A small engineering firm builds survey robots to order, about two a year, for operators of damaged nuclear plants. Nobody can work near the ceilings there for long, so a tracked carrier with a lift takes the instruments up. We need the robot arm that stands on the lift's platform, reaches over pipes and ducts, and looks behind them.

At its end the arm carries a zoom camera (50 × 68 × 101 mm), a fisheye camera, a scanning range finder (60 × 60 × 87 mm), a dosimeter, a climate probe and lamps. Two dome cameras, 126 mm across, watch from beside its foot. The operator must know when any part of the arm touches something. A scan takes ten minutes at full reach. The air is wet and dusty; the customer draws a washable fabric sleeve over the arm.

The carrier's cabinet holds eleven servo drives, the batteries and the stop relay. It connects through three MIL-DTL-26482 sockets, shell 20. The platform has eight M10 screws at x = ±88, y = ±65 and ±150 mm, and 8 mm dowels at x = ±88, y = 0.

| Need | Target or limit |
|---|---|
| Driven axes | 11 |
| Drive supply | 48 V, with 24 V available |
| Height of tip above platform | at least 1.5 m |
| Reach from the foot's centre | at least 1.25 m |
| Load beyond the instruments (lead shield) | 0.5 kg |
| Mass | at most 60 kg |
| Foot on the platform | within 450 × 450 mm |
| Instrument end passes a round gap | 200 mm across, 250 mm deep |
| Half turn about the foot | within 12 s |
| Loss of power | holds its pose |
| Cost to build | about €120,000 |

---

**What full reach costs in torque**

I set the stretched arm at 1,700 mm above the platform, with the first pitch axis at 280 mm, so it reaches 1,420 mm sideways. I allow 18 kg for everything beyond that axis, centred about 0.63 m out. The base pitch then holds 9.81 × (18 × 0.63 + 0.5 × 1.42) = 118 N m. A ten-minute scan makes this a continuous load, so it must stay under the rated torque of gear and motor, not the peak.

Beyond the shoulder lie about 10.5 kg at 0.47 m and the shield at 1.01 m: 53 N m. The same sum gives about 25 N m at the elbow and 9 N m at the wrist.

**Where to spend eleven axes**

Two links of 700 mm would give the reach with fewer joints, but the elbow would swing 700 mm out whenever the arm folds. Three shorter links, 410, 295 and 275 mm, fold close to the foot and bend twice round a duct. The 440 mm from the wrist to the tip completes the length.

The foot gets yaw, pitch and a sideways lean; the shoulder roll and pitch; the upper arm a roll; then come the elbow, wrist roll, bend and swing, and the head's roll. The lean lets the arm pass beside an obstacle without turning the foot.

**One kind of drive, in five sizes**

Planetary gears at these ratios need several stages and have play, which at 1.4 m blurs a scan. I use strain wave gears with crossed roller bearings and frameless motors. The cost aim keeps these to five gear sizes and three motors; the 50 mm motor serves six axes.

On a size 32 gear that motor alone gives 0.42 × 160 × 0.75 = 50 N m, too little for the base pitch. A 3:1 belt raises it to 151 N m. The belt also sets the motor beside the yaw gear, leaving its centre free for cables. Lean and shoulder roll have a 70 mm motor in line.

| Axis | Holds, N m | Motor gives | Gear rated |
|---|---|---|---|
| Base yaw | little when level | 151 | 137 |
| Base pitch | 118 | 151 | 137 |
| Base lean | about 100 | 150 | 137 |
| Shoulder roll | 53 | 150 | 67 |
| Shoulder pitch | 53 | 101 | 67 |
| Arm roll | 25 | 50 | 40 |
| Elbow | 25 | 101 | 40 |
| Wrist roll | 9 | 32 | 16 |
| Wrist bend, swing | 9 | 15 | 16 |
| Head roll | under 1 | 7.5 | 7.8 |

Dowels carry the peak torque out of each gear, so its output doesn't rely on screw friction. Two 6 mm pins on a 58 mm circle take the size 32 gear's 372 N m at 372 / 0.058 / 28.3 mm² = 227 MPa in shear, and press on the 7075 hub at 153 MPa; hardened pins bear about 700 and the hub yields at about 500.

**Forks that let the cables through**

An overhung joint is lighter, but its cables must pass through the gear or hang outside. At base pitch and lean, shoulder pitch, elbow and wrist bend I support the far side with a thin bearing. At shoulder, elbow and wrist bend its trunnion is hollow, with a 23 mm way through its liner.

One trunk runs uncut from the foot to the head. It is 11 mm thick in the yaw's 13.2 mm opening and 9 mm in the shoulder roll's 10.2 mm. Its cores lie loose in a braid so that they can twist. Six clamps hold it, or a branch of it, beside small sockets for the motor and brake leads.

The wrist roll can't take the trunk inside: the end of the motor shaft, which drives the gear, is 8 mm thick, and the bundle is 7.5 mm. The trunk crosses there in a U that rolls between two troughs and moves half as far as the wrist. The five turning axes have a hardened stop pin 2° past each limit, so the trunk never becomes the stop.

**What happens when the power goes**

Base pitch, base lean, shoulder pitch and elbow get brakes that close without power. The pitch brake holds 0.8 × 480 = 384 N m against 118. Brakes on the three wrist axes would add 0.6 kg a metre out, nearly 6 N m of the pitch's 19 N m in hand, and above the wrist roll's motor only about 3 mm is free. The other seven motors have their phases shorted by the stop relay, so a loaded axis sinks slowly, which the brief doesn't allow.

**Feeling a touch**

A six-axis force sensor under the yaw drum feels contact anywhere on the arm. A second one in the forearm separates a touch at the wrist or head from one lower down.

**A head that fits the gap**

Side by side, the four larger instruments would measure about 170 mm across the corners before any walls, so the range finder and the zoom camera stand in line in a channel 66 mm wide, with the fisheye camera and the dosimeter's box on its side. The corners stay within a circle of about 158 mm round the roll axis.

**Making two a year**

No mould or casting pattern pays at this number, and the cost aim rules them out. Links, cheeks and gear housings are milled or turned from 7075; the base plate, drum and motor housings are 6061, where strength matters less. Shafts are 42CrMo4, turned and ground. Deep pockets get round corners for a cutter, and bearing seats open from one side where they can.

The head's channel, side and lid are laser-cut 5052, and the channel is bent. Covers and cable guides are printed in PA12, which allows bosses and bulges at no tooling cost. The two shoulder covers exceed our powder printer's bed and are printed in ASA.

Gears, bearings, motors, brakes, belts, sensors and cameras are bought.

**Building and opening it**

Each motor is built first, then each gear's output, with the flexspline meshed in sight. The drives go on their plates, and the links join from the foot outward; each fork is closed by its idle cheek. Cores are threaded with crimped contacts only and pushed into their housings afterwards. The large covers and the dome cameras come last.

Most covers, the cameras and the head's instruments come off in the field. The gears are greased for life and built into the links, so changing one, or the yaw belt, means taking the arm down in the workshop.

**Check against the brief**

- Axes and supply: met; eleven, eight at 48 V and three at 24 V.
- Height: met, 1,700 mm against 1,500. Reach: met, 1,420 mm against 1,250.
- Load of 0.5 kg for a ten-minute scan: met in torque on estimated masses, but open at the base pitch once the changes below are made. The base pitch has the smallest margin, 16 %: 137 against 118 N m. Six of the brakes asked for below sit beyond that axis, 0.2 kg each and on average 0.76 m out. They add 9.81 × 1.2 × 0.76 = 9 N m and leave 8 %, before the stronger wrist sensor and the sleeve are counted; this must be worked out again from weighed parts. Motor heat under the sleeve is to be tested, and the shield's own mounting is still to be designed.
- Mass: not yet shown. The estimate is 53 kg of 60, but the seven brakes add 1.4 kg and the two stronger force sensors more; to be added up again and weighed.
- Foot: met, 380 × 396 mm of 450 × 450 over the sockets, without their plugs, which must fit the 54 mm left. Its threads and dowel holes match the platform's.
- Gap: met by the bare head, about 158 mm of 200; the wrist's fork starts 406 mm behind the tip, beyond the 250. The lead shield and the sleeve must still be fitted into the 21 mm left all round.
- Half turn: 9 s at the set 20°/s plus starting and stopping; to be tested under load.
- Loss of power: missed. Four axes hold and seven may sink; the rate is to be tested. Before release those seven motors need power-off brakes too, the shoulder roll's with a bore for the trunk. Room must be made for them in the lower link, elbow fork, wrist and head, and the base pitch's margin worked out again.
- Touch: both sensors are fitted; the smallest contact they detect is to be tested. The wrist's is rated 40 N m, less than the elbow's peak of 92, so a hard push can overload it. The head hangs on this sensor, so before release it must be replaced by one that withstands the hardest push the drives can give, sideways too, and its weight counted in the base pitch's margin. The model still lacks the seven added brakes, the room for them and this stronger sensor. The foot's sensor needs a higher rating too: a push at shoulder height with the base pitch's peak puts 372 × 0.63 / 0.41 = 572 N m on its 500.
- Wet and dust: seals keep the grease in, but the open head channel relies on the sleeve. To be tested with it on.
- Radiation: not shown. The buyer must give the dose, and the encoders, sensors and cameras be checked against it.
- Cost: not costed; quotes must be added up against the €120,000. Shared motors and gears, stock-cut metal and printed covers serve it.

Two more weak spots remain. At some pitches the lean must stop at −35° instead of −45°, and only the controller sees to that; it needs a fixed stop before release. The trunk's life in twist is also untested, and must first be proved on a rig.

design.py (build123d, millimetres) builds the pieces and their assembly, and ends with product, the parts list, where each made piece names the folder of its shop programs. Its other words: bodies: what moves as one, the first standing still; joins: how the copies of a body hold; joints: a tree, each at 0 in the pose drawn; stops: copies that meet at the end of a range; couples: gears, screws, belts and cables; cables: drawn only; order: each copy with the way it comes from, and how far; show: about six seconds of the product at work; stands: false if it is held, hung or bolted down; mounted: what a wall, door or bench holds; yearly: how many are made in a year; spec: the ratings, loads, sizes and flows of such a product; drives: what moves each axis; tools: tool points with their payload; tolerances: datums, sizes and fits that matter, by piece. Part 1 of 5:

FILE: design.py
"""Eleven-axis survey arm on its base plate. Each link's frame has z along the link, x toward the inside of the bend and y to the left."""

import math
from collections import defaultdict
from dataclasses import dataclass, replace
from functools import cache

from build123d import *


# ---------------------------------------------------------------- skeleton
BASE_HEIGHT, LOWER_LINK, UPPER_ARM, FOREARM, HEAD = 280, 410, 295, 275, 440
X, Y, Z = Vector(1, 0, 0), Vector(0, 1, 0), Vector(0, 0, 1)
# name, link that it moves, distance from the axis before, direction, angle as posed, range from upright, degrees a second
# The pitch drum and the left camera end the lean (at some pitches from -35, which the controller minds), the collar ends the elbow, and the cage's cheek and gear end the swing.
AXES = [("base yaw", "turntable", 0, Z, -49, (-170, 170), 20),
        ("base pitch", "base cross", BASE_HEIGHT, Y, -39, (-90, 90), 20),
        ("base lean", "lower link", 0, X, 9, (-45, 30), 20),
        ("shoulder roll", "shoulder fork", LOWER_LINK, Z, 16, (-150, 150), 30),
        ("shoulder pitch", "upper arm", 0, Y, 68, (-110, 110), 30),
        ("arm roll", "elbow fork", UPPER_ARM, Z, 0, (-60, 60), 30),
        ("elbow", "forearm", 0, Y, 86, (-15, 125), 30),
        ("wrist roll", "wrist cage", FOREARM, Z, -38, (-150, 150), 45),
        ("wrist bend", "wrist cross", 0, Y, -32, (-80, 80), 45),
        ("wrist swing", "neck", 0, X, -2, (-35, 45), 45),
        ("head roll", "head", 0, Z, 62, (-90, 90), 45)]
LINKS = ["base", *(axis[1] for axis in AXES)]
FRAME = {"base": Location()}
for parent, (_, link, distance, way, angle, *_) in zip(LINKS, AXES):
    FRAME[link] = FRAME[parent] * Pos(0, 0, distance) * Location((0, 0, 0), tuple(way), angle)

# ---------------------------------------------------------------- shop sizes
PITCH = {2: 0.4, 3: 0.5, 4: 0.7, 5: 0.8, 6: 1, 10: 1.5}  # ISO 261 coarse
CLEARANCE = {2: 2.4, 3: 3.4, 4: 4.5, 5: 5.5, 6: 6.6}  # ISO 273 medium
COUNTERBORE = {3: 6.5, 4: 7.5, 5: 9.5, 6: 11}
SCREW_HEAD = {2: (3.8, 1.5), 3: (5.5, 2.5), 4: (7, 3), 5: (8.5, 4), 6: (10, 5)}  # ISO 4762: head, key; class 12.9, all set with threadlocker
EDGE, LEAD_IN = 0.3, 0.5  # chamfers on turned corners and at the mouths of seats
PLAY, BELL_PLAY = 0.03, 0.1  # a pilot is this much under its bore; the lean bell's, which is over 100 across
TIGHT, SLIP, REAMING = -0.02, 0.02, 0.2  # the holes of a hardened dowel: where it is pressed in, where it slips in, and what their drill leaves
SLOT_TRAVEL = 1  # of a dowel in its slot, either way
TRUNNION_TIGHT = {30: 0.06, 50: 0.08}  # turned seats, by diameter
FLAT = 0.5  # pulleys, wave generators and brakes are driven by a flat, and held on their seats by retaining compound
SQUEEZE, PLUG_GRIP, LIP_GRIP = 0.3, 0.7, 0.6  # on diameter: a seal or bush in its bore, a plug in its bore, a seal's lip on its hub
GLUE_GAP = 0.04
JOURNAL, SEAT = 0.007, 0.02  # ball bearings: pressed on a ground k5 journal, bonded or sliding in an H7 seat; the thin large ones and the crossed rollers are bonded on their journals too
NIP = 0.03  # housing and hub are faced to their measured crossed roller ring and end this much short of it, so the screws clamp the ring before the faces meet
WALL = 2.5  # white covers
BALL_BEARINGS = {"685": (5, 11, 5), "6800": (10, 19, 5), "6802": (15, 24, 5), "6803": (17, 26, 5), "6804": (20, 32, 7), "6805": (25, 37, 7), "688": (8, 16, 5), "6806": (30, 42, 7), "6810": (50, 65, 7)}
# One bearing of each fast shaft is fixed; the other's outer ring slides in its seat, and a wave washer behind it takes up the lengths' scatter and preloads both.
WAVE_WASHERS = {"685": (8.5, 0.1), "688": (12.7, 0.2), "6800": (15.5, 0.25), "6802": (20.3, 0.3), "6804": (27.3, 0.4)}  # by bearing: bore, thickness; 5 to 18 N as fitted
WASHER_FREE, WASHER_GAP, END_FLOAT = 1.2, 0.8, 0.3  # the washer's height, free and fitted; what the ring can slide either way
SPIGOT = 1.5  # length of the pilots between the links' own pieces
FLIP = Rot(180, 0, 0)


def fits(name):
    """Journal, seat and width for a ball bearing."""
    inside, outside, width = BALL_BEARINGS[name]
    return inside + (JOURNAL if inside < 30 else -SEAT), outside + SEAT, width


def at(x, y, z, way=Z, x_dir=None):
    """A place whose z points along way."""
    return Location(Plane((x, y, z), x_dir=x_dir or (Y if abs(way.X) > 0.5 else X), z_dir=way))


def polar(radius, angle):
    return radius * math.cos(math.radians(angle)), radius * math.sin(math.radians(angle))


def circle_of(pcd, count, start=0, z=0, turn=Location()):
    """Places on a bolt circle about z."""
    return tuple(Pos(*polar(pcd / 2, start + 360 * k / count), z) * turn for k in range(count))


@dataclass(frozen=True)
class Bolts:
    """Socket screws: places are under their heads, grip is what they clamp, sink is how deep the heads lie."""
    m: int
    length: float
    grip: float
    places: tuple
    sink: float = 0

    def moved(self, place):
        return replace(self, places=tuple(place * p for p in self.places))

    def __add__(self, other):
        return replace(self, places=self.places + other.places)


@dataclass(frozen=True)
class Dowels:
    """Hardened pins: places lie on the face that they are pressed into, and look out of it."""
    d: int
    length: float
    sunk: float
    places: tuple

    def moved(self, place):
        return replace(self, places=tuple(place * p for p in self.places))


def along_x(m, length, grip, x, spots, sink=0):
    return Bolts(m, length, grip, tuple(at(x, y, z, X if x > 0 else -X) for y, z in spots), sink)


def along_y(m, length, grip, y, spots, sink=0):
    return Bolts(m, length, grip, tuple(at(x, y, z, Y if y > 0 else -Y) for x, z in spots), sink)


def along_z(m, length, grip, z, spots, sink=0, way=Z):
    return Bolts(m, length, grip, tuple(at(x, y, z, way) for x, y in spots), sink)


def grid(us, vs):
    return [(u, v) for u in us for v in vs]


# ---------------------------------------------------------------- joint families
RECESS, PILOT, CUP_GAP = 1.5, 1, 0.5  # circular spline in its plate, hub in its link, flexspline off the plate
INNER_CLAMP, SEAL_RING, SEAL_WIDTH = 3, 4.5, 4
SET_BACK = 0.5  # of the hub's spigot and pins, under the heads of the flexspline's screws
GENERATOR_SEAT = 1.5  # the wave generator's hub face above the circular spline's
READER_HEIGHT, READER_DEPTH, READER_WIDTH = 3, 7, 14


@dataclass(frozen=True)
class Gear:
    """A strain wave set in its housing, greased, with sealant on its faces. z = 0 is the circular spline's outer face; the output lies toward +z."""
    size: int
    ratio: int
    torque: tuple  # rated, peak
    od: float  # circular spline
    width: float
    pitch_d: float
    cup: float  # height of the flexspline's output face
    boss: tuple  # its boss: diameter, thickness, bore
    stack: tuple  # through screws: circle, count, thread, length, sink
    cup_screws: tuple  # circle, count, thread, length
    cup_pins: tuple  # through flexspline and inner clamp into the hub: circle, count, diameter, length
    out: tuple  # the hub's threads: circle, thread, depth
    out_pins: tuple  # its two dowels: circle, diameter, length
    bearing: tuple  # crossed roller: bore, outside, width
    seal: tuple  # bore, which is the hub's pilot, and outside
    gap: float  # hub face above the seal ring
    tail: str  # the input shaft's bearing in the hub
    hub_bore: float
    grams: tuple  # circular spline, flexspline, wave generator, bearing

    shell = property(lambda g: g.od + 4)
    seat = property(lambda g: g.cup + INNER_CLAMP)
    top = property(lambda g: g.seat + g.bearing[2])
    ring_top = property(lambda g: g.top + SEAL_RING)
    face = property(lambda g: g.ring_top + g.gap)
    nose = property(lambda g: g.cup - g.boss[1])
    spigot = property(lambda g: g.nose + SET_BACK)
    reader_r = property(lambda g: g.seal[0] / 2 + 3.5)


# On both faces of a hub the pins alone bear the peak torque, at 285 MPa of shear or less; the screws' friction comes on top.
G32 = Gear(32, 160, (137, 372), 110, 14, 81.3, 38, (54, 5, 36), (100, 8, 5, 65, 1.5), (45, 6, 6, 16), (45, 3, 6, 14), (52, 6, 11.5), (58, 6, 14), (60, 90, 13), (70, 78), 5.5, "6804", 15 + PLAY, (445, 110, 335, 300))
G25 = Gear(25, 160, (67, 176), 85, 10, 63.5, 32, (40, 4, 20), (75, 6, 5, 55, 1.5), (30, 8, 5, 14), (33, 4, 4, 12), (30, 4, 10), (40, 5, 12), (40, 65, 10), (50, 58), 5, "688", 12 + PLAY, (190, 65, 165, 160))
G20 = Gear(20, 160, (40, 92), 70, 7.5, 50.8, 29, (32, 3, 16), (62, 6, 4, 50, 2), (23, 6, 5, 14), (23, 3, 4, 10), (24, 4, 9), (32, 4, 10), (30, 55, 10), (40, 47), 5, "685", 8.5, (110, 40, 85, 120))
G17 = Gear(17, 100, (16, 37), 60, 5, 43.2, 13, (27, 2, 14), (54, 6, 3, 35, 0), (19, 6, 3, 10), (19, 3, 3, 8), (19, 3, 7), (24, 3, 8), (25, 41, 8), (30, 37), 5, "685", 8.5, (55, 15, 30, 50))
G14 = Gear(14, 100, (7.8, 28), 50, 6, 35.6, 25, (23, 2, 8), (44, 6, 3, 45, 1), (14, 4, 3, 10), (14, 2, 3, 8), (14, 3, 7), (19, 3, 8), (20, 36, 8), (25, 32), 5, "", 0, (45, 18, 27, 40))

MOTOR_WALL, FRONT_WALL, MOTOR_BOSS, CAP_SPIGOT, CAP_FLANGE = 6, 4.5, 2, 2, 5
MAGNET = (17, 23, 4)  # sintered encoder ring magnet: bore, outside, width
SENSOR_R = 13.6  # of the angle sensor beside it, where the field is 155 mT along the radius and 53 across
BOARD_D, BOARD_BORE, BOARD_THICK, BOARD_PCD = 38, 19, 1, 30
LEAD_HOLE, LEAD_ANGLE = 5.5, 60
LEAD_SLOT = 7  # a sleeve that slides over a wired motor is slit from its window to its mouth
BOARD_ANGLE = LEAD_ANGLE + 60  # the board's socket lies along its rim and opens toward the lead's hole, so plug and wires stay inside the housing's bore
BRAKE_D, BRAKE_LENGTH, BRAKE_PCD, BRAKE_SHAFT, BRAKE_HUB = 46, 25, 40, 6, 8
BRAKE, STRONG_BRAKE = 0.8, 2  # N m: each holds three times the stretched arm


@dataclass(frozen=True)
class Motor:
    """A frameless motor in its housing. z = 0 is the front face; the shaft points to +z."""
    od: float  # stator
    stack: float
    winding: float  # length over the end windings
    gap_d: float
    bore: float  # rotor
    torque: tuple  # all day, peak
    length: float  # housing
    bearings: tuple  # front, rear
    stub: tuple  # seat of the pulley or wave generator: diameter, length
    nose: float  # the shaft's shoulder above the front face
    rear_pcd: float
    grams: tuple  # stator, rotor

    shell = property(lambda m: m.od + 2 * MOTOR_WALL)
    pilot = property(lambda m: BALL_BEARINGS[m.bearings[0]][1] + 5)
    lips = property(lambda m: [BALL_BEARINGS[name][1] - 3 for name in m.bearings])  # behind the outer rings
    front = property(lambda m: -FRONT_WALL - 0.5 - (m.winding - m.stack) / 2)  # of the laminations
    board = property(lambda m: CAP_SPIGOT - m.length)
    shoulder = property(lambda m: m.board - END_FLOAT)  # the shaft's, for the rear bearing
    rear = property(lambda m: -m.length - CAP_FLANGE)
    floor = property(lambda m: m.nose - GENERATOR_SEAT)  # of a plate that takes the motor in line


M70 = Motor(70, 18, 28, 51, 40, (1.25, 3.5), 41, ("6803", "6802"), (16, 12), 11.5, BRAKE_PCD, (273, 110))
M50 = Motor(50, 14, 22, 35, 26, (0.42, 1.2), 37, ("6800", "6800"), (8, 9), 8.5, BRAKE_PCD, (118, 43))
M40 = Motor(40, 8, 15, 25.5, 17, (0.1, 0.28), 27, ("6800", "6800"), (8, 9), 8.5, 32, (60, 15))
PLATE = 8  # a belt plate under its motor
BELT_PITCH, BELT_WIDTH, PULLEY_WIDTH, MOTOR_TEETH, BELT_TAKE_UP = 3, 6, 9, 16, 1  # 3GT
TOOTH_DEPTH, LAND, BELT_BACK = 1.2, 0.38, 0.85
EFFICIENCY = 0.75


def pitch_radius(teeth):
    return teeth * BELT_PITCH / (2 * math.pi)


OVERRUN, STOP_PLAY = 2, 0.5  # degrees from the controller's limit to the stop; round the pin in its groove


@dataclass(frozen=True)
class Stop:
    """A hardened pin in the gear's housing, which stands out through the seal ring and runs in an arc groove of the piece on the hub. It bears the drive's peak torque."""
    piece: str
    d: int
    length: int
    radius: float
    angle: float  # in the gear's frame
    reach: float  # beyond the hub's face


@dataclass(frozen=True)
class Drive:
    """One axis: seat places the gear on the link that carries it, hub places its output face on the other link."""
    gear: Gear
    motor: Motor
    seat: Location
    hub: Location
    hub_screws: tuple  # length, grip, sink
    belt: tuple = ()  # teeth of the belt and of the driven pulley
    floor: float = 0  # of the belt plate, under the circular spline
    brake: float = 0  # N m at the motor
    hollow: bool = False
    inverted: bool = False  # gear and motor ride on the outer link
    turn: float = 0  # of the motor, for its lead
    reader: float = 180  # where the output encoder's reader stands
    outboard: bool = False  # the motor stands on a bridge beyond the belt
    stop: Stop = None  # on the axes that could otherwise turn on until the trunk held them

    @property
    def stop_pin(self):
        """In the gear's frame."""
        s, mouth = self.stop, self.gear.top - PILOT - NIP
        return Dowels(s.d, s.length, s.length - (self.gear.face + s.reach - mouth), circle_of(2 * s.radius, 1, s.angle, mouth))

    @property
    def centres(self):
        """Distance between the pulleys that the belt's length gives."""
        big, small = pitch_radius(self.belt[1]), pitch_radius(MOTOR_TEETH)
        c = free = (self.belt[0] * BELT_PITCH - math.pi * (big + small)) / 2
        for _ in range(8):
            a = math.asin((big - small) / c)
            c = (free - a * (big - small)) / math.cos(a)
        return c

    @property
    def motor_place(self):
        """In the gear's frame."""
        if not self.belt:
            return Pos(0, 0, -self.motor.floor)
        if self.outboard:
            return Pos(self.centres, 0, -self.floor - 0.5 - PULLEY_WIDTH - self.motor.nose)
        return Pos(self.centres, 0, PLATE - self.floor) * FLIP

    @property
    def bore(self):
        """The wave generator's."""
        return INPUT_SHAFT[self.gear.size][1] if self.belt else self.motor.stub[0]


# input shafts by gear size: bearing in the plate, wave generator seat, pulley seat, bore
INPUT_SHAFT = {32: ("6805", 24, 24, 17), 25: ("6802", 14, 8, 0), 20: ("6800", 8, 8, 0), 17: ("6800", 8, 8, 0)}

# ---------------------------------------------------------------- the trunk: loose cores in a braided sleeve, so that they can twist
CORES = (1.27, 1.09, 0.94, 0.81, 1.6)  # over thin ETFE walls: AWG 20, 22, 24 and 26, and a screened pair


def bundle(*counts, braid=0.4):
    """The diameter that these cores take at 75 % fill, to the next half millimetre."""
    return math.ceil(2 * (math.sqrt(sum(n * d * d for n, d in zip(counts, CORES)) / 0.75) + 2 * braid)) / 2


# by where each stretch starts; 11 in the yaw's clear bore of 13.2, and 9 in the shoulder roll's of 10.2; the last stretch hangs outside, in a thicker sleeve
TRUNK = {"base": bundle(8, 11, 15, 9, 12), "yoke": bundle(0, 13, 15, 5, 8), "link": bundle(0, 10, 15, 5, 7), "shoulder": bundle(0, 7, 15, 3, 7), "elbow": bundle(0, 4, 12, 1, 6), "cage": bundle(0, 4, 3, 1, 6, braid=1)}

# ---------------------------------------------------------------- where the joints sit in their links
SENSOR_SEAT, SENSOR_TOP, YAW_PLATE, DRUM_TOP = 44, 78, (96, 106), 129
YAW_MOTOR_ANGLE, PITCH_MOTOR_ANGLE = 200, 208
TRUNK_ANGLE = 78  # the trunk leaves the yaw hub this way, between two screws that have no dowel between them
YAW_SEAT = YAW_PLATE[1] - RECESS
CROSS_IN, CROSS_OUT, LEAN_FACE = 59, 71, 54
ROLL_SEAT = 206
SHOULDER_GAP, SHOULDER_BOSS, ELBOW_GAP = 48, 37, 38  # inner faces of the cheeks
ARM_FACE, COLLAR_FACE, TIP_FACE = 57, 83, 82
CAGE_GEAR_SIDE, CAGE_CABLE_SIDE, SWING_FACE = 69, 60, -18.5
SHOULDER_FACE = G25.face - SHOULDER_BOSS - RECESS
ELBOW_FACE = G20.face - ELBOW_GAP - RECESS
BEND_FACE = CAGE_GEAR_SIDE + RECESS - G17.face
FORK_FOOT = ROLL_SEAT + G25.face - LOWER_LINK
ELBOW_SEAT, CAGE_SEAT, TIP_SEAT = ARM_FACE + G20.face - UPPER_ARM, COLLAR_FACE + G17.face - FOREARM, TIP_FACE + G14.face
PITCH_WAY = X * polar(1, PITCH_MOTOR_ANGLE)[0] + Z * polar(1, PITCH_MOTOR_ANGLE)[1]

YAW = Drive(G32, M50, Pos(0, 0, YAW_SEAT) * Rot(0, 0, YAW_MOTOR_ANGLE), Pos(0, 0, YAW_SEAT + G32.face) * Rot(0, 0, TRUNK_ANGLE - 60), (14, 4.5, 6.5), (119, 48), 8.5, hollow=True, turn=240, reader=0,
            stop=Stop("Turntable", 8, 24, 51, 90, 2))
PITCH_AXIS = Drive(G32, M50, at(0, PILOT - CROSS_OUT - G32.face, BASE_HEIGHT, Y, PITCH_WAY), at(0, PILOT - CROSS_OUT, 0, Y), (14, 4.5, 6.5), (82, 48), 8.5, brake=BRAKE, turn=240, outboard=True)
LEAN = Drive(G32, M70, at(LEAN_FACE - G32.face, 0, 0, X, -Z), at(LEAN_FACE, 0, 0, X), (16, 6.5, 6.5), brake=STRONG_BRAKE, turn=120)
SHOULDER_ROLL = Drive(G25, M70, Pos(0, 0, ROLL_SEAT), at(0, 0, FORK_FOOT), (12, 5, 6), hollow=True, turn=120, stop=Stop("Shoulder base", 8, 24, 38.5, 0, 3))
SHOULDER_PITCH = Drive(G25, M50, at(0, -SHOULDER_BOSS - RECESS, 0, Y, -Z), at(0, SHOULDER_FACE, 0, Y, -Z), (12, 3.5, 4.5), (85, 32), SHOULDER_GAP + PLATE - SHOULDER_BOSS - RECESS, brake=BRAKE, reader=0)
ARM_ROLL = Drive(G20, M50, at(0, 0, ELBOW_SEAT, -Z, -X), at(0, 0, ARM_FACE, -Z, Y), (12, 5.5, 4.5), inverted=True, turn=120, stop=Stop("Upper arm root", 6, 20, 32, 15, 1.5))
ELBOW = Drive(G20, M50, at(0, -ELBOW_GAP - RECESS, 0, Y, -Z), at(0, ELBOW_FACE, 0, Y, -Z), (10, 2.5, 4.5), (93, 32), PLATE - RECESS, brake=BRAKE, reader=0)
WRIST_ROLL = Drive(G17, M50, at(0, 0, CAGE_SEAT, -Z, -Y), at(0, 0, COLLAR_FACE, -Z), (10, 4.5, 3.5 + SPIGOT), inverted=True, stop=Stop("Forearm collar", 5, 18, 24.5, 0, 1.5))
WRIST_BEND = Drive(G17, M40, at(0, CAGE_GEAR_SIDE + RECESS, 0, -Y, -Z), at(0, BEND_FACE, 0, -Y), (12, 6, 0), (85, 32), PLATE - RECESS)
WRIST_SWING = Drive(G17, M40, at(SWING_FACE - G17.face, 0, 0, X, -Z), at(SWING_FACE, 0, 0, X), (16, 10.5, 22), (65, 32), PLATE - RECESS)
HEAD_ROLL = Drive(G14, M40, at(0, 0, TIP_SEAT, -Z, Y), at(0, 0, TIP_FACE, -Z), (8, 2.5, 3.5 + SPIGOT), inverted=True, reader=60, stop=Stop("Tip flange", 4, 18, 22.5, 240, 1.5))
DRIVES = [YAW, PITCH_AXIS, LEAN, SHOULDER_ROLL, SHOULDER_PITCH, ARM_ROLL, ELBOW, WRIST_ROLL, WRIST_BEND, WRIST_SWING, HEAD_ROLL]
STOPPED = {d.gear: d for d in DRIVES if d.stop}  # all housings and seal rings of one size have the pin's hole


def stack_bolts(g):
    """Through seal ring, housing and circular spline into the plate."""
    pcd, count, m, length, sink = g.stack
    return Bolts(m, length, g.ring_top - sink, circle_of(pcd, count, 180 / count, g.ring_top - sink), sink)


def cup_bolts(g):
    """Through flexspline and inner clamp into the hub."""
    pcd, count, m, length = g.cup_screws
    return Bolts(m, length, g.seat - g.nose, circle_of(pcd, count, 0, g.nose, FLIP))


def cup_dowels(g):
    """Their holes are drilled and reamed through flexspline, inner clamp and hub screwed together; the three then stay a marked set."""
    pcd, count, d, length = g.cup_pins
    return Dowels(d, length, g.spigot + length - g.seat, circle_of(pcd, count, 180 / g.cup_screws[1], g.seat, FLIP))


def hub_dowels(g):
    """About the hub's face."""
    pcd, d, length = g.out_pins
    return Dowels(d, length, length / 2, circle_of(pcd, 2))


def hub_bolts(d):
    """Through the link into the hub, in that link's frame."""
    (pcd, m, _), count, (length, grip, sink) = d.gear.out, d.gear.cup_screws[1], d.hub_screws
    return Bolts(m, length, grip, circle_of(pcd, count, 180 / count, grip), sink).moved(d.hub)


def tie_bolts(d):
    """Through plate and motor housing into the cap, in the gear's frame."""
    m = d.motor
    plate = PLATE if d.belt else 45 - m.length if m is M70 else 3
    return Bolts(3, plate + m.length + CAP_FLANGE, plate, circle_of(m.od + 6, 3, 0, plate), 0 if d.belt else m.nose - plate).moved(d.motor_place)


def board_bolts(m):
    return Bolts(2, 5, BOARD_THICK, circle_of(BOARD_PCD, 2, 0, m.board + BOARD_THICK)).moved(Rot(0, 0, BOARD_ANGLE + 90))


def brake_bolts(m):
    return Bolts(3, 30, BRAKE_LENGTH, circle_of(m.rear_pcd, 3, 60, m.rear - BRAKE_LENGTH, FLIP))


def reader_place(g, angle=180):
    """The output encoder's reader on the seal ring; its screw and its peg stand side by side."""
    return Rot(0, 0, angle) * Pos(g.reader_r + READER_DEPTH / 2, 0, g.ring_top)


READER_BOLT = along_z(2, 4, 1, 1, [(0, 4.5)])
READER_PEG = Pos(0, -4.5, 0)


# ---------------------------------------------------------------- features that the pieces share
def broken(points, size=EDGE):
    """The polygon with its outer corners chamfered."""
    corners = [Vector(*p) for p in points]
    turn = sum(a.cross(b).Z for a, b in zip(corners, corners[1:] + corners[:1]))
    out = []
    for a, b, c in zip(corners[-1:] + corners, corners, corners[1:] + corners[:1]):
        back, on = a - b, c - b
        outer = on.cross(back).Z * turn > 0 and b.X > 0 and abs(on.dot(back)) < 1e-6 and min(back.length, on.length) > 2.5 * size
        out += [b + back.normalized() * size, b + on.normalized() * size] if outer else [b]
    return [(p.X, p.Y) for p in out]


def turned(points, place=Location(), mode=Mode.ADD, edge=EDGE):
    """Revolves a half section of (diameter, z) about the place's z."""
    half = [(d / 2, z) for d, z in points]
    plane = Plane(place * Plane.XZ.location)
    with BuildSketch(plane, mode=Mode.PRIVATE) as section:
        Polygon(*(broken(half, edge) if edge else half), align=None)
    revolve(section.sketch, axis=Axis(place.position, Plane(place).z_dir), mode=mode)


def sleeve(bore, outside, low, high, place=Location(), mode=Mode.ADD, edge=EDGE):
    turned([(bore, low), (outside, low), (outside, high), (bore, high)], place, mode, edge)


def flat(d, low, high):
    """On a shaft's seat, toward +x."""
    pocket(oblong((d - SEAT) / 2 - FLAT, d, -d, d), Z, low, high)


def flat_in_bore(d, low, high):
    half_width = math.sqrt(d * FLAT) + 0.3
    slab(oblong(d / 2 - FLAT, d / 2 + FLAT, -half_width, half_width), Z, low + EDGE, high - EDGE)


def bore(places, *steps, lead=0, point=False):
    """Stepped holes down each place's z; steps are (diameter, depth)."""
    half, depth = [(0, 0)], 0
    for d, deep in steps:
        half += [(d / 2 + lead, 0), (d / 2, -lead)] if lead and not depth else [(d / 2, -depth)]
        half.append((d / 2, -deep))
        depth = deep
    half.append((0, -depth - point * d / 2 * math.tan(math.radians(20))))
    tool = Solid.revolve(Face(Wire.make_polygon([(r, 0, z) for r, z in half])), 360, Axis.Z)
    add([place * tool for place in places], mode=Mode.SUBTRACT)


def clearance_holes(bolts, depth=0):
    head = [(COUNTERBORE[bolts.m], bolts.sink)] if bolts.sink else []
    bore([p * Pos(0, 0, bolts.sink) for p in bolts.places], *head, (CLEARANCE[bolts.m], bolts.sink + (depth or bolts.grip)))


def blind_threads(places, m, depth):
    bore(places, (m, depth), (m - PITCH[m], depth + 2 * PITCH[m]), point=True)


def tapped_holes(bolts, through=0, spare=2):
    """A blind thread goes on for spare pitches beyond its screw."""
    mouths = [p * Pos(0, 0, -bolts.grip) for p in bolts.places]
    if through:
        bore(mouths, (bolts.m, through))
    else:
        blind_threads(mouths, bolts.m, bolts.length - bolts.grip + spare * PITCH[bolts.m])


def reamed(places, d, fit, depth, blind=True):
    bore(places, (d + fit, depth), *[(d - REAMING, depth + 0.7)] * blind, point=blind)


def pressed_holes(dowels):
    reamed(dowels.places, dowels.d, TIGHT, dowels.sunk + 0.3)


def slip_holes(dowels, through=0):
    """In what goes over the dowels."""
    reamed([p * FLIP for p in dowels.places], dowels.d, SLIP, through or dowels.length - dowels.sunk + 0.5, not through)


def hole_and_slot(places, d, depth):
    """For two dowels across a bolt circle, down the places' z: the hole locates, and the slot, which points at it, only clocks."""
    hole, slot = places
    r = (d + SLIP) / 2
    reamed([hole], d, SLIP, depth)
    pocket(wrap([(-SLOT_TRAVEL, 0, r), (SLOT_TRAVEL, 0, r)]), Z, 0, -depth, Location(Plane(slot.position, x_dir=hole.position - slot.position, z_dir=heading(slot))))


def wrap(circles, inset=0):
    """The face inside a band drawn anticlockwise round circles (x, y, radius); a negative radius is a hollow corner."""
    rounds = [(Vector(x, y), r - inset) for x, y, r in circles]
    runs = []
    for (a, ra), (b, rb) in zip(rounds, rounds[1:] + rounds[:1]):
        out = math.atan2((b - a).Y, (b - a).X) - math.acos((ra - rb) / (b - a).length)
        runs.append(out)
    edges, rim = [], lambda c, r, t: c + Vector(math.cos(t), math.sin(t)) * r
    for k, (c, r) in enumerate(rounds):
        before, after, (c2, r2) = runs[k - 1], runs[k], rounds[(k + 1) % len(rounds)]
        if r:
            sweep = (after - before) % math.tau if r > 0 else -((before - after) % math.tau)
            edges.append(Edge.make_three_point_arc(rim(c, r, before), rim(c, r, before + sweep / 2), rim(c, r, after)))
        edges.append(Edge.make_line(rim(c, r, after), rim(c2, r2, after)))
    return Face(Wire(edges))


def outline(corners, inset=0):
    """The face inside corners (x, y, radius), given in either sense."""
    points = [Vector(x, y) for x, y, _ in corners]
    if sum(a.cross(b).Z for a, b in zip(points, points[1:] + points[:1])) < 0:
        return outline(corners[::-1], inset)
    circles = []
    for a, b, c, (*_, r) in zip(points[-1:] + points, points, points[1:] + points[:1], corners):
        back, on = (a - b).normalized(), (c - b).normalized()
        centre = b + (back + on) * (r / abs(back.cross(on).Z))
        circles.append((centre.X, centre.Y, math.copysign(r, on.cross(back).Z)))
    return wrap(circles, inset)


def oblong(u0, u1, v0, v1, r=0, inset=0):
    return outline([(u0, v0, r), (u1, v0, r), (u1, v1, r), (u0, v1, r)], inset)


def disc(d, u=0, v=0):
    return Pos(u, v) * Face(Wire.make_circle(d / 2))


def arc_slot(radius, start, end, width):
    """What a round cutter leaves between two angles about the origin."""
    with BuildSketch(mode=Mode.PRIVATE) as slot:
        SlotArc(Edge.make_circle(radius, start_angle=0, end_angle=end - start), width, rotation=start)
    return slot.sketch.face()


def laid(way, level):
    """The plane of an outline: (y, z) across x, (x, z) across y, (x, y) across z."""
    return Plane.YZ.offset(level) if way is X else Plane.XZ.offset(-level) if way is Y else Plane.XY.offset(level)


def slab(face, way, start, end, mode=Mode.ADD, place=Location()):
    """Extrudes an outline along x, y or z, from start to end."""
    extrude(place * (laid(way, start) * face), amount=abs(end - start), dir=heading(place, way * (end - start)), mode=mode)


def pocket(face, way, start, end, place=Location()):
    slab(face, way, start, end, Mode.SUBTRACT, place)


def heading(place, way=Z):
    return ((place * Pos(way)).position - place.position).normalized()


def skin(way, *levels, mode=Mode.ADD, ruled=True):
    """Lofts through (level, outline) along x, y or z."""
    add(Solid.make_loft([laid(way, level) * face.outer_wire() for level, face in levels], ruled), mode=mode)


def take_up(bolts, place):
    """Slots for these screws along the gear's x, which tension the belt."""
    for p in bolts.places:
        r = CLEARANCE[bolts.m] / 2
        pocket(Pos(p.position.X, p.position.Y) * wrap([(-BELT_TAKE_UP, 0, r), (BELT_TAKE_UP, 0, r)]), Z, p.position.Z, (p * Pos(0, 0, -bolts.grip)).position.Z, place)


def gear_seat(d, place=None):
    """What a plate needs to take a drive: the circular spline's recess and threads, and the seats of input bearing and motor."""
    g, m, place = d.gear, d.motor, d.seat if place is None else place
    floor = d.floor or m.floor
    if d.belt:
        _, outside, width = fits(INPUT_SHAFT[g.size][0])
        bore([place * Pos(0, 0, RECESS)], (g.od, RECESS), lead=LEAD_IN)
        bore([place], (outside, width), (round(outside) - 3, floor), lead=LEAD_IN)
    else:
        bore([place * Pos(0, 0, RECESS)], (g.od, RECESS), lead=LEAD_IN)
        bore([place], (m.pilot, floor))
        clearance_holes(tie_bolts(d).moved(place))
    if d.belt and not d.outboard:
        bore([place * d.motor_place * FLIP], (m.pilot + 2 * BELT_TAKE_UP, PLATE))
        take_up(tie_bolts(d), place)
    bolts = stack_bolts(g).moved(place)
    tapped_holes(bolts, through=floor if floor < 12 else 0)


def seal_seat(g, place):
    """What closes a gear's output side: the bearing's pilot, the seal's bore, the screw holes and the reader's."""
    bore([place * Pos(0, 0, g.top - PILOT) * FLIP], (g.bearing[1] + SEAT, PILOT), (g.seal[1], PILOT + SEAL_RING), lead=EDGE)
    clearance_holes(stack_bolts(g).moved(place), PILOT + SEAL_RING)
    reader = place * reader_place(g)
    tapped_holes(READER_BOLT.moved(reader), through=PILOT + SEAL_RING)
    bore([reader * READER_PEG], (1.6, 2.5), point=True)


def hub_seat(d):
    """What a link needs to go on an output hub: pilot, dowel holes and screw holes."""
    dowels, thick = hub_dowels(d.gear).moved(d.hub), sum(d.hub_screws[1:])
    bore([d.hub * Pos(0, 0, -PILOT) * FLIP], (d.gear.seal[0], PILOT), lead=EDGE)
    slip_holes(dowels, thick if thick < dowels.sunk + 4 else 0)
    clearance_holes(hub_bolts(d))


def stop_groove(d):
    """Its ends meet the stop pin just beyond the controller's limits."""
    s, (low, high) = d.stop, AXES[DRIVES.index(d)][5]
    pin, sweep = (d.seat * d.stop_pin.places[0]).position, high - low + 2 * (OVERRUN - math.degrees(STOP_PLAY / s.radius))
    middle = math.degrees(math.atan2(pin.Y, pin.X))
    pocket(arc_slot(s.radius, middle - sweep / 2, middle + sweep / 2, s.d + 2 * STOP_PLAY), Z, *((d.hub * Pos(0, 0, z)).position.Z for z in (-PILOT, s.reach + STOP_PLAY)))


def bearing_seat(place, name, depth, lip=3):
    """A seat down the place's z, with a lip behind the outer ring."""
    _, outside, width = fits(name)
    bore([place], (outside, width), (round(outside) - lip, depth), lead=LEAD_IN)


# ---------------------------------------------------------------- joints: made pieces
SHELL_TOP_BOLTS = {side: along_x(3, 10, 4.5, G25.shell / 2 + 4.5, [(0, 34)], 5).moved(Rot(0, 0, side * 105)) for side in (-1, 1)}  # the link shell's, in the shoulder roll gear's frame


def make_gear_housing(g):
    seat, room, shoulder = g.bearing[1] + SEAT, g.pitch_d + 3, g.bearing[1] - 5
    inside = [(seat, g.seat), (shoulder, g.seat), (shoulder, g.cup + 1), (room, g.cup + 1)] if room > shoulder + 2 else [(seat, g.seat), (room, g.seat)]
    with BuildPart() as housing:
        turned([(g.od, RECESS + 0.5), (g.shell, RECESS + 0.5), (g.shell, g.top - PILOT - NIP), (seat, g.top - PILOT - NIP), *inside, (room, g.width), (g.od, g.width)])
        bore(circle_of(g.stack[0], g.stack[1], 180 / g.stack[1], g.top - PILOT), (CLEARANCE[g.stack[2]], g.top - PILOT - g.width))
        pressed_holes(STOPPED[g].stop_pin)
        if g is G25:
            tapped_holes(SHELL_TOP_BOLTS[-1] + SHELL_TOP_BOLTS[1])
    return housing.part


def make_seal_ring(g):
    with BuildPart() as ring:
        sleeve(g.seal[1], g.shell, g.top - PILOT, g.ring_top)
        seal_seat(g, Location())
        slip_holes(STOPPED[g].stop_pin.moved(Rot(0, 0, 180 - STOPPED[g].reader)), NIP + PILOT + SEAL_RING)
    return ring.part


HUB_FUNNEL = (36, 14)  # the trunk starts its bend in the large hub: mouth, depth


def make_output_hub(g):
    spigot, barrel, pilot = g.boss[2] - PLAY, g.bearing[0] - SEAT, g.seal[0] - PLAY
    inside = [(0, g.face), (0, g.spigot)]
    if g.tail:
        _, outside, width = fits(g.tail)
        mouth = [(HUB_FUNNEL[0], g.face), (g.hub_bore, g.face - HUB_FUNNEL[1])] if g is G32 else [(g.hub_bore, g.face)]
        lip, floor = round(outside) - 3, g.spigot + width + WASHER_GAP
        relief = [(g.hub_bore, floor + 1), (lip, floor + 1), (lip, floor)] if lip > g.hub_bore else [(g.hub_bore, floor)]
        inside = [*mouth, *relief, (outside, floor), (outside, g.spigot)]
    (pcd, m, depth), count = g.out, g.cup_screws[1]
    with BuildPart() as hub:
        turned([(spigot, g.spigot), (spigot, g.seat + NIP), (barrel, g.seat + NIP), (barrel, g.top), (pilot, g.top), (pilot, g.face), *inside])
        tapped_holes(cup_bolts(g))
        pressed_holes(cup_dowels(g))
        blind_threads(circle_of(pcd, count, 180 / count, g.face), m, depth)
        pressed_holes(hub_dowels(g).moved(Pos(0, 0, g.face)))
    return hub.part


def make_inner_clamp(g):
    with BuildPart() as clamp:
        sleeve(g.boss[2], g.bearing[0] + 5, g.cup, g.seat)
        bore(circle_of(*g.cup_screws[:2], 0, g.seat), (CLEARANCE[g.cup_screws[2]], INNER_CLAMP))
        slip_holes(cup_dowels(g), INNER_CLAMP)
    return clamp.part


def make_input_shaft(d):
    g = d.gear
    bearing, seat, pulley, hole = INPUT_SHAFT[g.size]
    journal, (tail, _, width) = fits(bearing)[0], fits(g.tail)
    start, end = -d.floor - 0.5, g.spigot + width - 0.2
    shank, collar = min(round(tail) + 1.5, seat - 0.5), round(journal) + 2.5
    with BuildPart() as shaft:
        turned([(hole, start - PULLEY_WIDTH), (pulley - SEAT, start - PULLEY_WIDTH), (pulley - SEAT, start), (journal, start), (journal, 0), (collar, 0),
                (collar, GENERATOR_SEAT), (seat - SEAT, GENERATOR_SEAT), (seat - SEAT, g.width + 2), (shank, g.width + 2), (shank, g.spigot), (tail, g.spigot), (tail, end), (hole, end)])
        flat(pulley, start - PULLEY_WIDTH, start)
        flat(seat, GENERATOR_SEAT, g.spigot)
    return shaft.part


def make_motor_housing(m):
    (_, outside, width), lip = fits(m.bearings[0]), m.lips[0]
    with BuildPart() as housing:
        turned([(lip, MOTOR_BOSS), (m.pilot - PLAY, MOTOR_BOSS), (m.pilot - PLAY, 0), (m.shell, 0), (m.shell, -m.length), (m.od + GLUE_GAP, -m.length), (m.od + GLUE_GAP, m.front),
                (m.od - 2.4, m.front), (m.od - 2.4, -FRONT_WALL), (outside, -FRONT_WALL), (outside, width - FRONT_WALL), (lip, width - FRONT_WALL)])
        bore(circle_of(m.od + 6, 3), (CLEARANCE[3], m.length))
        bore([lead_place(m)], (LEAD_HOLE, 8))
    return housing.part


def lead_place(m):
    """Where the lead leaves the motor housing."""
    return Rot(0, 0, LEAD_ANGLE) * at(m.shell / 2, 0, m.board + LEAD_HOLE / 2 + 0.5, X)


CAP_DOWEL = Dowels(3, 8, 4, (Pos(M40.rear_pcd / 2, 0, M40.rear),))  # clocks the head's bulkhead on its motor


def make_motor_cap(m):
    (_, outside, width), lip = fits(m.bearings[1]), m.lips[1]
    floor = m.shoulder - width - WASHER_GAP
    with BuildPart() as cap:
        turned([(outside, m.board), (outside, floor), (lip, floor), (lip, m.rear), (m.shell - PLAY, m.rear), (m.shell - PLAY, -m.length), (m.od, -m.length), (m.od, m.board)])
        bore(circle_of(m.od + 6, 3, 0, -m.length), (3, CAP_FLANGE))
        tapped_holes(brake_bolts(m), through=CAP_FLANGE + CAP_SPIGOT)
        tapped_holes(board_bolts(m), through=CAP_FLANGE + CAP_SPIGOT)
        if m is M40:
            slip_holes(CAP_DOWEL)
    return cap.part


HOLLOW_BORE = 13


def make_motor_shaft(m, brake=False, hollow=False):
    (front, *_), (journal, _, width) = map(fits, m.bearings)
    (stub, long), shoulder, collar, hole = m.stub, round(front) + 2.5, round(journal) + 2.5, HOLLOW_BORE * hollow
    seat, behind = m.bore - GLUE_GAP, m.board + BOARD_THICK + 0.5
    magnet = [(seat, behind + MAGNET[2]), (MAGNET[0] - GLUE_GAP, behind + MAGNET[2])] if m is M40 else [(seat, m.front - m.stack), (19, m.front - m.stack), (19, behind + MAGNET[2]), (MAGNET[0] - GLUE_GAP, behind + MAGNET[2])]
    rear = [(MAGNET[0] - GLUE_GAP, behind), (collar, behind), (collar, m.shoulder)] if collar < MAGNET[0] else [(MAGNET[0] - GLUE_GAP, m.shoulder)]
    end = [(journal, m.rear), (BRAKE_SHAFT - SEAT, m.rear), (BRAKE_SHAFT - SEAT, m.rear - BRAKE_HUB), (0, m.rear - BRAKE_HUB)] if brake else [(journal, m.shoulder - width), (hole, m.shoulder - width)]
    with BuildPart() as shaft:
        turned([(hole, m.nose + long), (stub - SEAT, m.nose + long), (stub - SEAT, m.nose), (front, m.nose), (front, -FRONT_WALL), (shoulder, -FRONT_WALL), (shoulder, m.front + 1.5),
                (m.bore + 3, m.front + 1.5), (m.bore + 3, m.front), (seat, m.front), *magnet[2 * (m is M40):], *rear, (journal, m.shoulder), *end])
        flat(stub, m.nose, m.nose + long)
        if brake:
            flat(BRAKE_SHAFT, m.rear - BRAKE_HUB, m.rear)
    return shaft.part


BELL_PILOT, BELL_FLANGE = (110, 1.5), 6
BELL_BOLTS = Bolts(4, 14, BELL_FLANGE, circle_of(100, 8, LEAN.turn + LEAD_ANGLE, -M70.floor - BELL_FLANGE, FLIP)[1:])  # the lead's slot takes the eighth place


def make_motor_flange(d):
    """Joins a motor in line to its gear."""
    back = -d.motor.floor
    with BuildPart() as flange:
        sleeve(d.motor.pilot, d.gear.shell + 3 * (d.gear is G14), back, RECESS)
        gear_seat(d, Location())
        if d is LEAN:
            sleeve(BELL_PILOT[0] - BELL_PLAY, 2 * d.gear.shell, back, back + BELL_PILOT[1] + 0.3, mode=Mode.SUBTRACT, edge=0)
            tapped_holes(BELL_BOLTS, through=d.motor.floor)
    return flange.part


TUBE_WALL, HUB_BUSH = 0.5, 6
FERRULE = (0.4, 5, 1)  # wall, length of the shank, flange


def tube_foot(d):
    return -d.floor - 0.5 - PULLEY_WIDTH if d.belt else d.motor.rear - d.motor.floor


def make_cable_tube(d):
    """Lines a spinning bore; it is bonded into the output hub."""
    g = d.gear
    outside = round(g.hub_bore)
    with BuildPart() as tube:
        sleeve(outside - 2 * TUBE_WALL, outside, tube_foot(d), g.face - (HUB_FUNNEL[1] if g is G32 else HUB_BUSH), edge=0)
    return tube.part


def make_trunnion(bearing, cheek):
    """Pressed into an idle cheek from inside; z = 0 is the cheek's inner face, and the journal points to +z."""
    journal, _, width = BALL_BEARINGS[bearing]
    seat = journal + TRUNNION_TIGHT[journal]
    with BuildPart() as trunnion:
        turned([(journal - 6, -cheek), (seat, -cheek), (seat, 0), (journal + 3, 0), (journal + 3, 1), (journal - SEAT, 1), (journal - SEAT, 1 + width), (journal - 6, 1 + width)])
    return trunnion.part


def make_encoder_board():
    with BuildPart() as board:
        sleeve(BOARD_BORE, BOARD_D, 0, BOARD_THICK, edge=0)
        bore(circle_of(BOARD_PCD, 2, 90, BOARD_THICK), (2.2, BOARD_THICK))
    return board.part


# ---------------------------------------------------------------- joints: bought pieces
@cache
def make_screw(m, length):
    head, key = SCREW_HEAD[m]
    with BuildPart() as screw:
        turned([(0, -length), (0.76 * m, -length), (m, 0.12 * m - length), (m, 0), (head, 0), (head, 0.9 * m), (head - 0.2 * m, m), (0, m)], edge=0)
        with BuildSketch(Plane.XY.offset(m)):
            RegularPolygon(key / 2, 6, major_radius=False)
        extrude(amount=-0.55 * m, mode=Mode.SUBTRACT)
    return screw.part


def make_ring(inside, outside, width, edge=EDGE):
    with BuildPart() as ring:
        sleeve(inside, outside, 0, width, edge=edge)
    return ring.part


def make_dowel(d, length):
    return make_ring(0, d, length, d / 10)


def raceway(inside, outside, width, play=0):
    """The inner ring's land, and the groove in it by which the balls or rollers hold the rings together."""
    land, deep = inside + 0.32 * (outside - inside) + play, 0.06 * (outside - inside)
    return [(land, 0.3 * width), (land - 2 * deep, 0.3 * width + deep), (land - 2 * deep, 0.7 * width - deep), (land, 0.7 * width)]


def make_inner_ring(inside, outside, width):
    groove = raceway(inside, outside, width)
    land = groove[0][0]
    with BuildPart() as ring:
        turned([(inside, 0), (land, 0), *groove, (land, width), (inside, width)])
    return ring.part


def make_outer_ring(inside, outside, width):
    """With the balls or rollers and the seals."""
    balls, race = raceway(inside, outside, width, 0.1), inside + 0.68 * (outside - inside)
    land = balls[0][0]
    with BuildPart() as ring:
        turned([(land, 0.3), (race, 0.3), (race, 0), (outside, 0), (outside, width), (race, width), (race, width - 0.3), (land, width - 0.3), *balls[::-1]])
    return ring.part


def make_wave_washer(bearing):
    """Three waves at their free height, about the middle of its gap. It is split, and clings in the bearing's seat."""
    (inside, thick), outside = WAVE_WASHERS[bearing], BALL_BEARINGS[bearing][1]
    rise = (WASHER_FREE - thick) / 2
    rims = [Edge.make_spline([Vector(*polar(d / 2, a), rise * math.sin(math.radians(3 * a)) - thick / 2) for a in range(5, 360, 10)]) for d in (inside, outside)]
    with BuildPart() as washer:
        add(Solid.extrude(Face.make_surface_from_curves(*rims), Z * thick))
    return washer.part


def make_circular_spline(g):
    with BuildPart() as spline:
        sleeve(g.pitch_d + 0.1, g.od, 0, g.width)  # the fine teeth are drawn as smooth faces
        bore(circle_of(g.stack[0], g.stack[1], 180 / g.stack[1], g.width), (CLEARANCE[g.stack[2]], g.width))
    return spline.part


def make_flexspline(g):
    outside, wall, (boss, _, hole) = g.pitch_d - 0.3, 0.6, g.boss
    inside, floor = outside - 2 * wall, g.cup - 0.4
    with BuildPart() as cup:
        turned([(inside, CUP_GAP + 3 * EDGE), (inside + 2 * EDGE, CUP_GAP), (outside, CUP_GAP), (outside, floor - 1.5), (outside - 3, floor), (boss, floor), (boss, g.cup), (hole, g.cup), (hole, g.nose), (boss, g.nose),
                (boss, floor - wall), (inside - 2.4, floor - wall), (inside, floor - wall - 1.2)], edge=0)
        clearance_holes(cup_bolts(g))
        slip_holes(cup_dowels(g), g.seat - g.nose)
    return cup.part


TUBE_SEAL, TUBE_SEAL_SEAT = (12, 18, 3), 14  # in the shoulder roll's wave generator, just beyond the hollow shaft's end; its lip runs on the cable tube


def make_wave_generator(g, hole, sealed=False):
    outside, race, ball = g.pitch_d - 1.7, 0.82 * g.pitch_d, min(0.07 * g.pitch_d, g.width - 2)
    _, seat, deep = TUBE_SEAL
    top = TUBE_SEAL_SEAT + deep if sealed else g.width + 2
    with BuildPart() as generator:
        turned([(hole, GENERATOR_SEAT + EDGE), (hole + 2 * EDGE, GENERATOR_SEAT), (hole + 10, GENERATOR_SEAT), (hole + 10, CUP_GAP), (outside, CUP_GAP), (outside, g.width - 2 * LEAD_IN), (outside - 2 * LEAD_IN, g.width), (race + 0.8 * ball, g.width), (race + 0.8 * ball, g.width / 2),
                (race - 0.8 * ball, g.width / 2), (race - 0.8 * ball, g.width), (hole + 5, g.width), (hole + 5, top), (hole, top)], edge=0)
        flat_in_bore(hole, GENERATOR_SEAT, g.width + 2)
        if sealed:
            bore([Pos(0, 0, top)], (seat, deep), lead=EDGE)
    return generator.part


def make_shaft_seal(shaft, outside, width=SEAL_WIDTH):
    """Its open side, at z = 0, faces the grease."""
    lip, rim = shaft - LIP_GRIP, outside + SQUEEZE
    with BuildPart() as seal:
        turned([(rim, 0), (rim, width), (shaft + 1.5, width), (lip, 1.5), (lip, 0.8), (shaft + 1.5, 0.8), (shaft + 3, width - 1), (outside - 2, width - 1), (outside - 2, 0)], edge=0)
    return seal.part


def make_hub_plug(g):
    """Keeps the grease in where no input shaft fills the hub's bearing seat."""
    _, outside, width = BALL_BEARINGS[g.tail]
    with BuildPart() as plug:
        turned([(0, 0), (outside + PLUG_GRIP, 0), (outside + PLUG_GRIP, width), (outside - 2, width), (outside - 2, 1.5), (0, 1.5)])
    return plug.part


def make_encoder_ring(g):
    return make_ring(g.seal[0] + 0.01, g.seal[0] + 6, 2, 0)


def make_encoder_reader():
    with BuildPart() as reader:
        slab(oblong(-READER_DEPTH / 2, READER_DEPTH / 2, -READER_WIDTH / 2, READER_WIDTH / 2, 1), Z, 0, 1)
        slab(oblong(-READER_DEPTH / 2, READER_DEPTH / 2, -6, 2), Z, 1, READER_HEIGHT)
        sleeve(0, 1.5, -2, 0, READER_PEG, edge=0)
        clearance_holes(READER_BOLT)
    return reader.part


def make_stator(m):
    overhang, coil = (m.winding - m.stack) / 2, m.od - 3
    with BuildPart() as stator:
        turned([(m.gap_d, 0), (m.gap_d + 2, 0), (m.gap_d + 2, overhang), (coil, overhang), (coil, 0), (m.od, 0), (m.od, -m.stack), (coil, -m.stack), (coil, -m.stack - overhang),
                (m.gap_d + 2, -m.stack - overhang), (m.gap_d + 2, -m.stack), (m.gap_d, -m.stack)])
    return stator.part


def make_rotor(m):
    return make_ring(m.bore, m.gap_d - 1, m.stack)


def make_brake_body():
    """Friction flange, armature and coil; z = 0 is the mounting face."""
    with BuildPart() as body:
        turned([(12, 0), (BRAKE_D, 0), (BRAKE_D, 9), (BRAKE_D - 1, 9), (BRAKE_D - 1, 9.5), (BRAKE_D, 9.5), (BRAKE_D, BRAKE_LENGTH), (12, BRAKE_LENGTH), (12, 6.2), (35, 6.2), (35, 1.8), (12, 1.8)])
        bore(circle_of(BRAKE_PCD, 3, 60, BRAKE_LENGTH), (CLEARANCE[3], BRAKE_LENGTH))
    return body.part


def make_brake_rotor():
    with BuildPart() as rotor:
        turned([(BRAKE_SHAFT, 0), (10.5, 0), (10.5, 2), (34, 2), (34, 6), (10.5, 6), (10.5, BRAKE_HUB), (BRAKE_SHAFT, BRAKE_HUB)])
        flat_in_bore(BRAKE_SHAFT, 0, BRAKE_HUB)
    return rotor.part


def make_pulley(teeth, hole):
    """Only the motor's has flanges: they guide the belt, which slides on to the driven one from the side."""
    tip, flange = pitch_radius(teeth) - LAND, int(teeth == MOTOR_TEETH)
    with BuildPart() as pulley:
        with BuildSketch(Plane.XY.offset(flange)):
            Circle(tip)
            with PolarLocations(tip - TOOTH_DEPTH + 0.9, teeth):
                Circle(0.9, mode=Mode.SUBTRACT)
        extrude(amount=PULLEY_WIDTH - 2 * flange)
        for low in (0, PULLEY_WIDTH - flange) * flange:
            sleeve(0, 2 * tip + 3.5, low, low + flange, edge=0)
        bore([Pos(0, 0, PULLEY_WIDTH), FLIP], (hole, PULLEY_WIDTH), lead=EDGE)
        flat_in_bore(hole, 0, PULLEY_WIDTH)
    return pulley.part


def make_belt(d):
    band = [(0, 0, pitch_radius(d.belt[1])), (d.centres, 0, pitch_radius(MOTOR_TEETH))]
    with BuildPart() as belt:  # its teeth lie in the pulleys' grooves, and aren't drawn
        slab(wrap(band, -BELT_BACK), Z, -BELT_WIDTH / 2, BELT_WIDTH / 2)
        pocket(wrap(band, LAND), Z, -BELT_WIDTH / 2, BELT_WIDTH / 2)
    return belt.part


def make_lead_bush():
    """As long as the housing's wall is thick, so that it covers both edges of the hole."""
    return make_ring(4.2, LEAD_HOLE + SQUEEZE, MOTOR_WALL, 0)

def make_tube_ferrule(g):
    """It covers the edge where the trunk enters a cable tube."""
    (wall, length, flange), outside = FERRULE, round(g.hub_bore)
    shank = outside - 2 * TUBE_WALL - 2 * GLUE_GAP
    hole = outside - 2 * TUBE_WALL - 2 * wall
    with BuildPart() as ferrule:
        turned([(hole + 2 * wall, -flange), (outside, -flange), (outside, 0), (shank, 0), (shank, length), (hole, length), (hole, wall - flange)], edge=0)
    return ferrule.part


def make_hub_bush():
    """Where the trunk leaves the shoulder roll's tube."""
    return make_ring(10.4, round(G25.hub_bore) + SQUEEZE, HUB_BUSH, 0)


def make_trunnion_liner():
    journal, _, width = BALL_BEARINGS["6806"]
    return make_ring(journal - 7, journal - 6 - 2 * GLUE_GAP, PLATE + 1 + width, 0)


CLIP_CABLE, CLIP_AXIS = 9.5, (9.5, 6)  # the cable lies beside the screw and above the face
CLIP_BOLT = along_z(3, 8, 3, 3, [(0, 0)])


def make_cable_clip():
    with BuildPart() as clip:
        slab(oblong(-4, CLIP_AXIS[0], 0, CLIP_BOLT.grip), Y, -4, 4)
        slab(disc(2 * CLIP_AXIS[1], *CLIP_AXIS), Y, -4, 4)
        pocket(disc(CLIP_CABLE, *CLIP_AXIS), Y, -4, 4)
        clearance_holes(CLIP_BOLT)
    return clip.part


def make_cable_tie():
    r = TRUNK["cage"] / 2
    with BuildPart() as tie:
        sleeve(2 * r, 2 * r + 2, -1.25, 1.25, edge=0)
        slab(oblong(r + 0.5, r + 4, -2, 2, 0.5), Z, -2, 2)
    return tie.part


SOCKET_LENGTH, SOCKET_MOUTH = 18, 4.5
LIGHT, HEAVY = (8.5, 7), (11, 8.5)  # body and waist of the lead sockets: 4 A, and 10 A for the phases of base pitch and base lean
TRUNK_BAY, CLAMP_WIDTH, CLAMP_HEIGHT = 9.5, 8, 11.5  # a thinner trunk is wrapped with tape to the bay's size
SOCKET_BAYS = {"1": [(10, LIGHT)], "2": [(-10, LIGHT), (10, LIGHT)], "2 heavy": [(-10.5, HEAVY), (10, LIGHT)], "3": [(-19.5, LIGHT), (-10, LIGHT), (10, LIGHT)]}  # by clamp, beside the trunk's


def clamp_bolts(kind):
    spots = [x + math.copysign(waist / 2 + 5, x) for x, (_, waist) in SOCKET_BAYS[kind]]
    return along_z(3, 8, 3, 3, grid((min(-10, *spots), max(spots)), [0]))


@dataclass(frozen=True)
class Junction:
    """A clamp on a link: the trunk runs through it uncut, along the place's y, beside the sockets of that link's motors and brakes."""
    link: str
    place: Location
    kind: str
    mouths: int  # the side that the sockets open to

    bays = property(lambda j: SOCKET_BAYS[j.kind])
    bolts = property(lambda j: clamp_bolts(j.kind).moved(j.place))
    sockets = property(lambda j: [j.place * at(x, 0, body / 2, Y * j.mouths) for x, (body, _) in j.bays])


def make_lead_clamp(kind):
    bolts, half_width = clamp_bolts(kind), CLAMP_WIDTH / 2
    low, high = (p.position.X for p in bolts.places)
    with BuildPart() as clamp:
        slab(oblong(low - 3.5, high + 3.5, -half_width, half_width, 3), Z, 0, bolts.grip)
        slab(outline([(low + 3.5, 0, 0), (high - 3.5, 0, 0), (high - 3.5, CLAMP_HEIGHT, 3), (low + 3.5, CLAMP_HEIGHT, 3)]), Y, -half_width, half_width)
        for x, height, d in [(0, TRUNK_BAY / 2, TRUNK_BAY), *((x, body / 2, waist) for x, (body, waist) in SOCKET_BAYS[kind])]:
            pocket(wrap([(x, height, d / 2), (x, -d, d / 2 + 0.4)]), Y, -half_width, half_width)
        clearance_holes(bolts)
    return clamp.part


def make_lead_socket(body, waist):
    end, step, mouth = SOCKET_LENGTH / 2, CLAMP_WIDTH / 2 + 0.2, body - 1.5
    with BuildPart() as socket:
        turned([(0, -end), (body, -end), (body, -step), (waist, -step), (waist, step), (body, step), (body, end), (mouth, end), (mouth, end - SOCKET_MOUTH), (0, end - SOCKET_MOUTH)], edge=0)
        slab(oblong(-0.5, 0.5, mouth / 2 - 0.7, mouth / 2 + 0.3), Z, end - SOCKET_MOUTH, end - 0.5)  # the key
    return socket.part


# ---------------------------------------------------------------- base
PLATE_HALF, PLATE_TOP, PLATE_CORNER, PLATE_EDGE = 190, 53, 8, 3
CHANNEL_HALF, CHANNEL_FLOOR, LAND_HALF, LAND_END, LAND_WAIST = 110, 28, 65, 178, 95
UPRIGHT_ROUND = 0.5  # breaks the corners of the land and of the channel's mouths
BLOCK_IN, BLOCK_OUT, BLOCK_TOP, LUG_IN, LUG_TOP = 112, 180, 80, 78, 70
BLOCK_ROW = [120 + 10.5 * k for k in range(6)]
STRIP_FACE, TAB_FACE, TAB_IN = 187, 190, 75
SENSOR_D, SENSOR_BORE, DRUM_D, DRUM_BORE = 205, 60, 142, 116
BLOCK_BOLTS = along_z(4, 30, 22, BLOCK_TOP - 5, [(BLOCK_ROW[0], BLOCK_ROW[-1]), (BLOCK_ROW[-1], BLOCK_ROW[-1]), (BLOCK_ROW[-1], BLOCK_ROW[0])], 5)
BLOCK_THREADS = [spot for s in BLOCK_ROW[1:-1] for spot in ((s, BLOCK_ROW[-1]), (BLOCK_ROW[-1], s))]  # for the sleeve's clamps
LUG_THREAD = (92, 171)
STRIP_BOLTS = along_y(4, 18, 8, TAB_FACE - 4, grid((-100, -84, 84, 100), [61]), 4)
SENSOR_GAP, SENSOR_CORE = (59, 59.5), 150  # the slot between the fixed and the measuring side, and the gauged core that joins them
SENSOR_BOLTS = Bolts(6, 25, SENSOR_GAP[0] - SENSOR_SEAT, circle_of(180, 8, 22.5, SENSOR_GAP[0]), SENSOR_TOP - SENSOR_GAP[0])  # they bear on the fixed side only
SENSOR_DOWELS = Dowels(6, 14, 8, circle_of(180, 2, 0, SENSOR_SEAT))
SENSOR_DOWEL_DEPTH = 6.5  # of the hole and the slot in each face of the sensor
DRUM_BOLTS = Bolts(5, 55, 45.5, circle_of(129, 6, 30, DRUM_TOP - 5.5), 5.5).moved(Rot(0, 0, YAW_MOTOR_ANGLE))
DRUM_DOWELS = Dowels(6, 40, YAW_PLATE[0] - SENSOR_TOP + 6, circle_of(129, 2, 60, YAW_PLATE[0])).moved(Rot(0, 0, YAW_MOTOR_ANGLE))  # tight in the drum's foot; they reach into sensor, plate and drum
FOOT_PAD = (0.6, 82)  # the flat round the foot's thread: depth, lower edge
FOOT_THREAD, YAW_ARM_THREAD = at(0, FOOT_PAD[0] - DRUM_D / 2, 87, -Y), Rot(0, 0, YAW_MOTOR_ANGLE) * at(128, 46, sum(YAW_PLATE) / 2, Y)  # for the sleeve's clamps
MOUNT_THREADS = grid((-88, 88), (-150, -65, 65, 150))  # M10 for the carrier's platform
MOUNT_DOWELS = [(-88, 0), (88, 0)]
UNDER_DEPTH, UNDER_DEEP, UNDER_END = 28, 39, 172  # pockets in the underside
# MIL-DTL-26482 box sockets, shell 20, each with its own key: the arm's power, the arm's signals, the base's own leads
SOCKET_PLACES = [at(x, PLATE_HALF, 23, Y) for x in (24, -24, -146)]
SOCKET_FLANGE, SOCKET_SHELL, SOCKET_BODY, SOCKET_DEPTH, SOCKET_BORE = 36.5, 31.75, 30.2, 12, 31
SOCKET_BOLTS = along_z(3, 8, 2.4, 2.4, grid((-14.7, 14.7), (-14.7, 14.7)))
LEAD_WAY = (-150, 20)  # where the base's leads come up through the plate


def mirrored(bolts, side):
    return replace(bolts, places=tuple(at(side * p.position.X, p.position.Y, p.position.Z, heading(p)) for p in bolts.places))
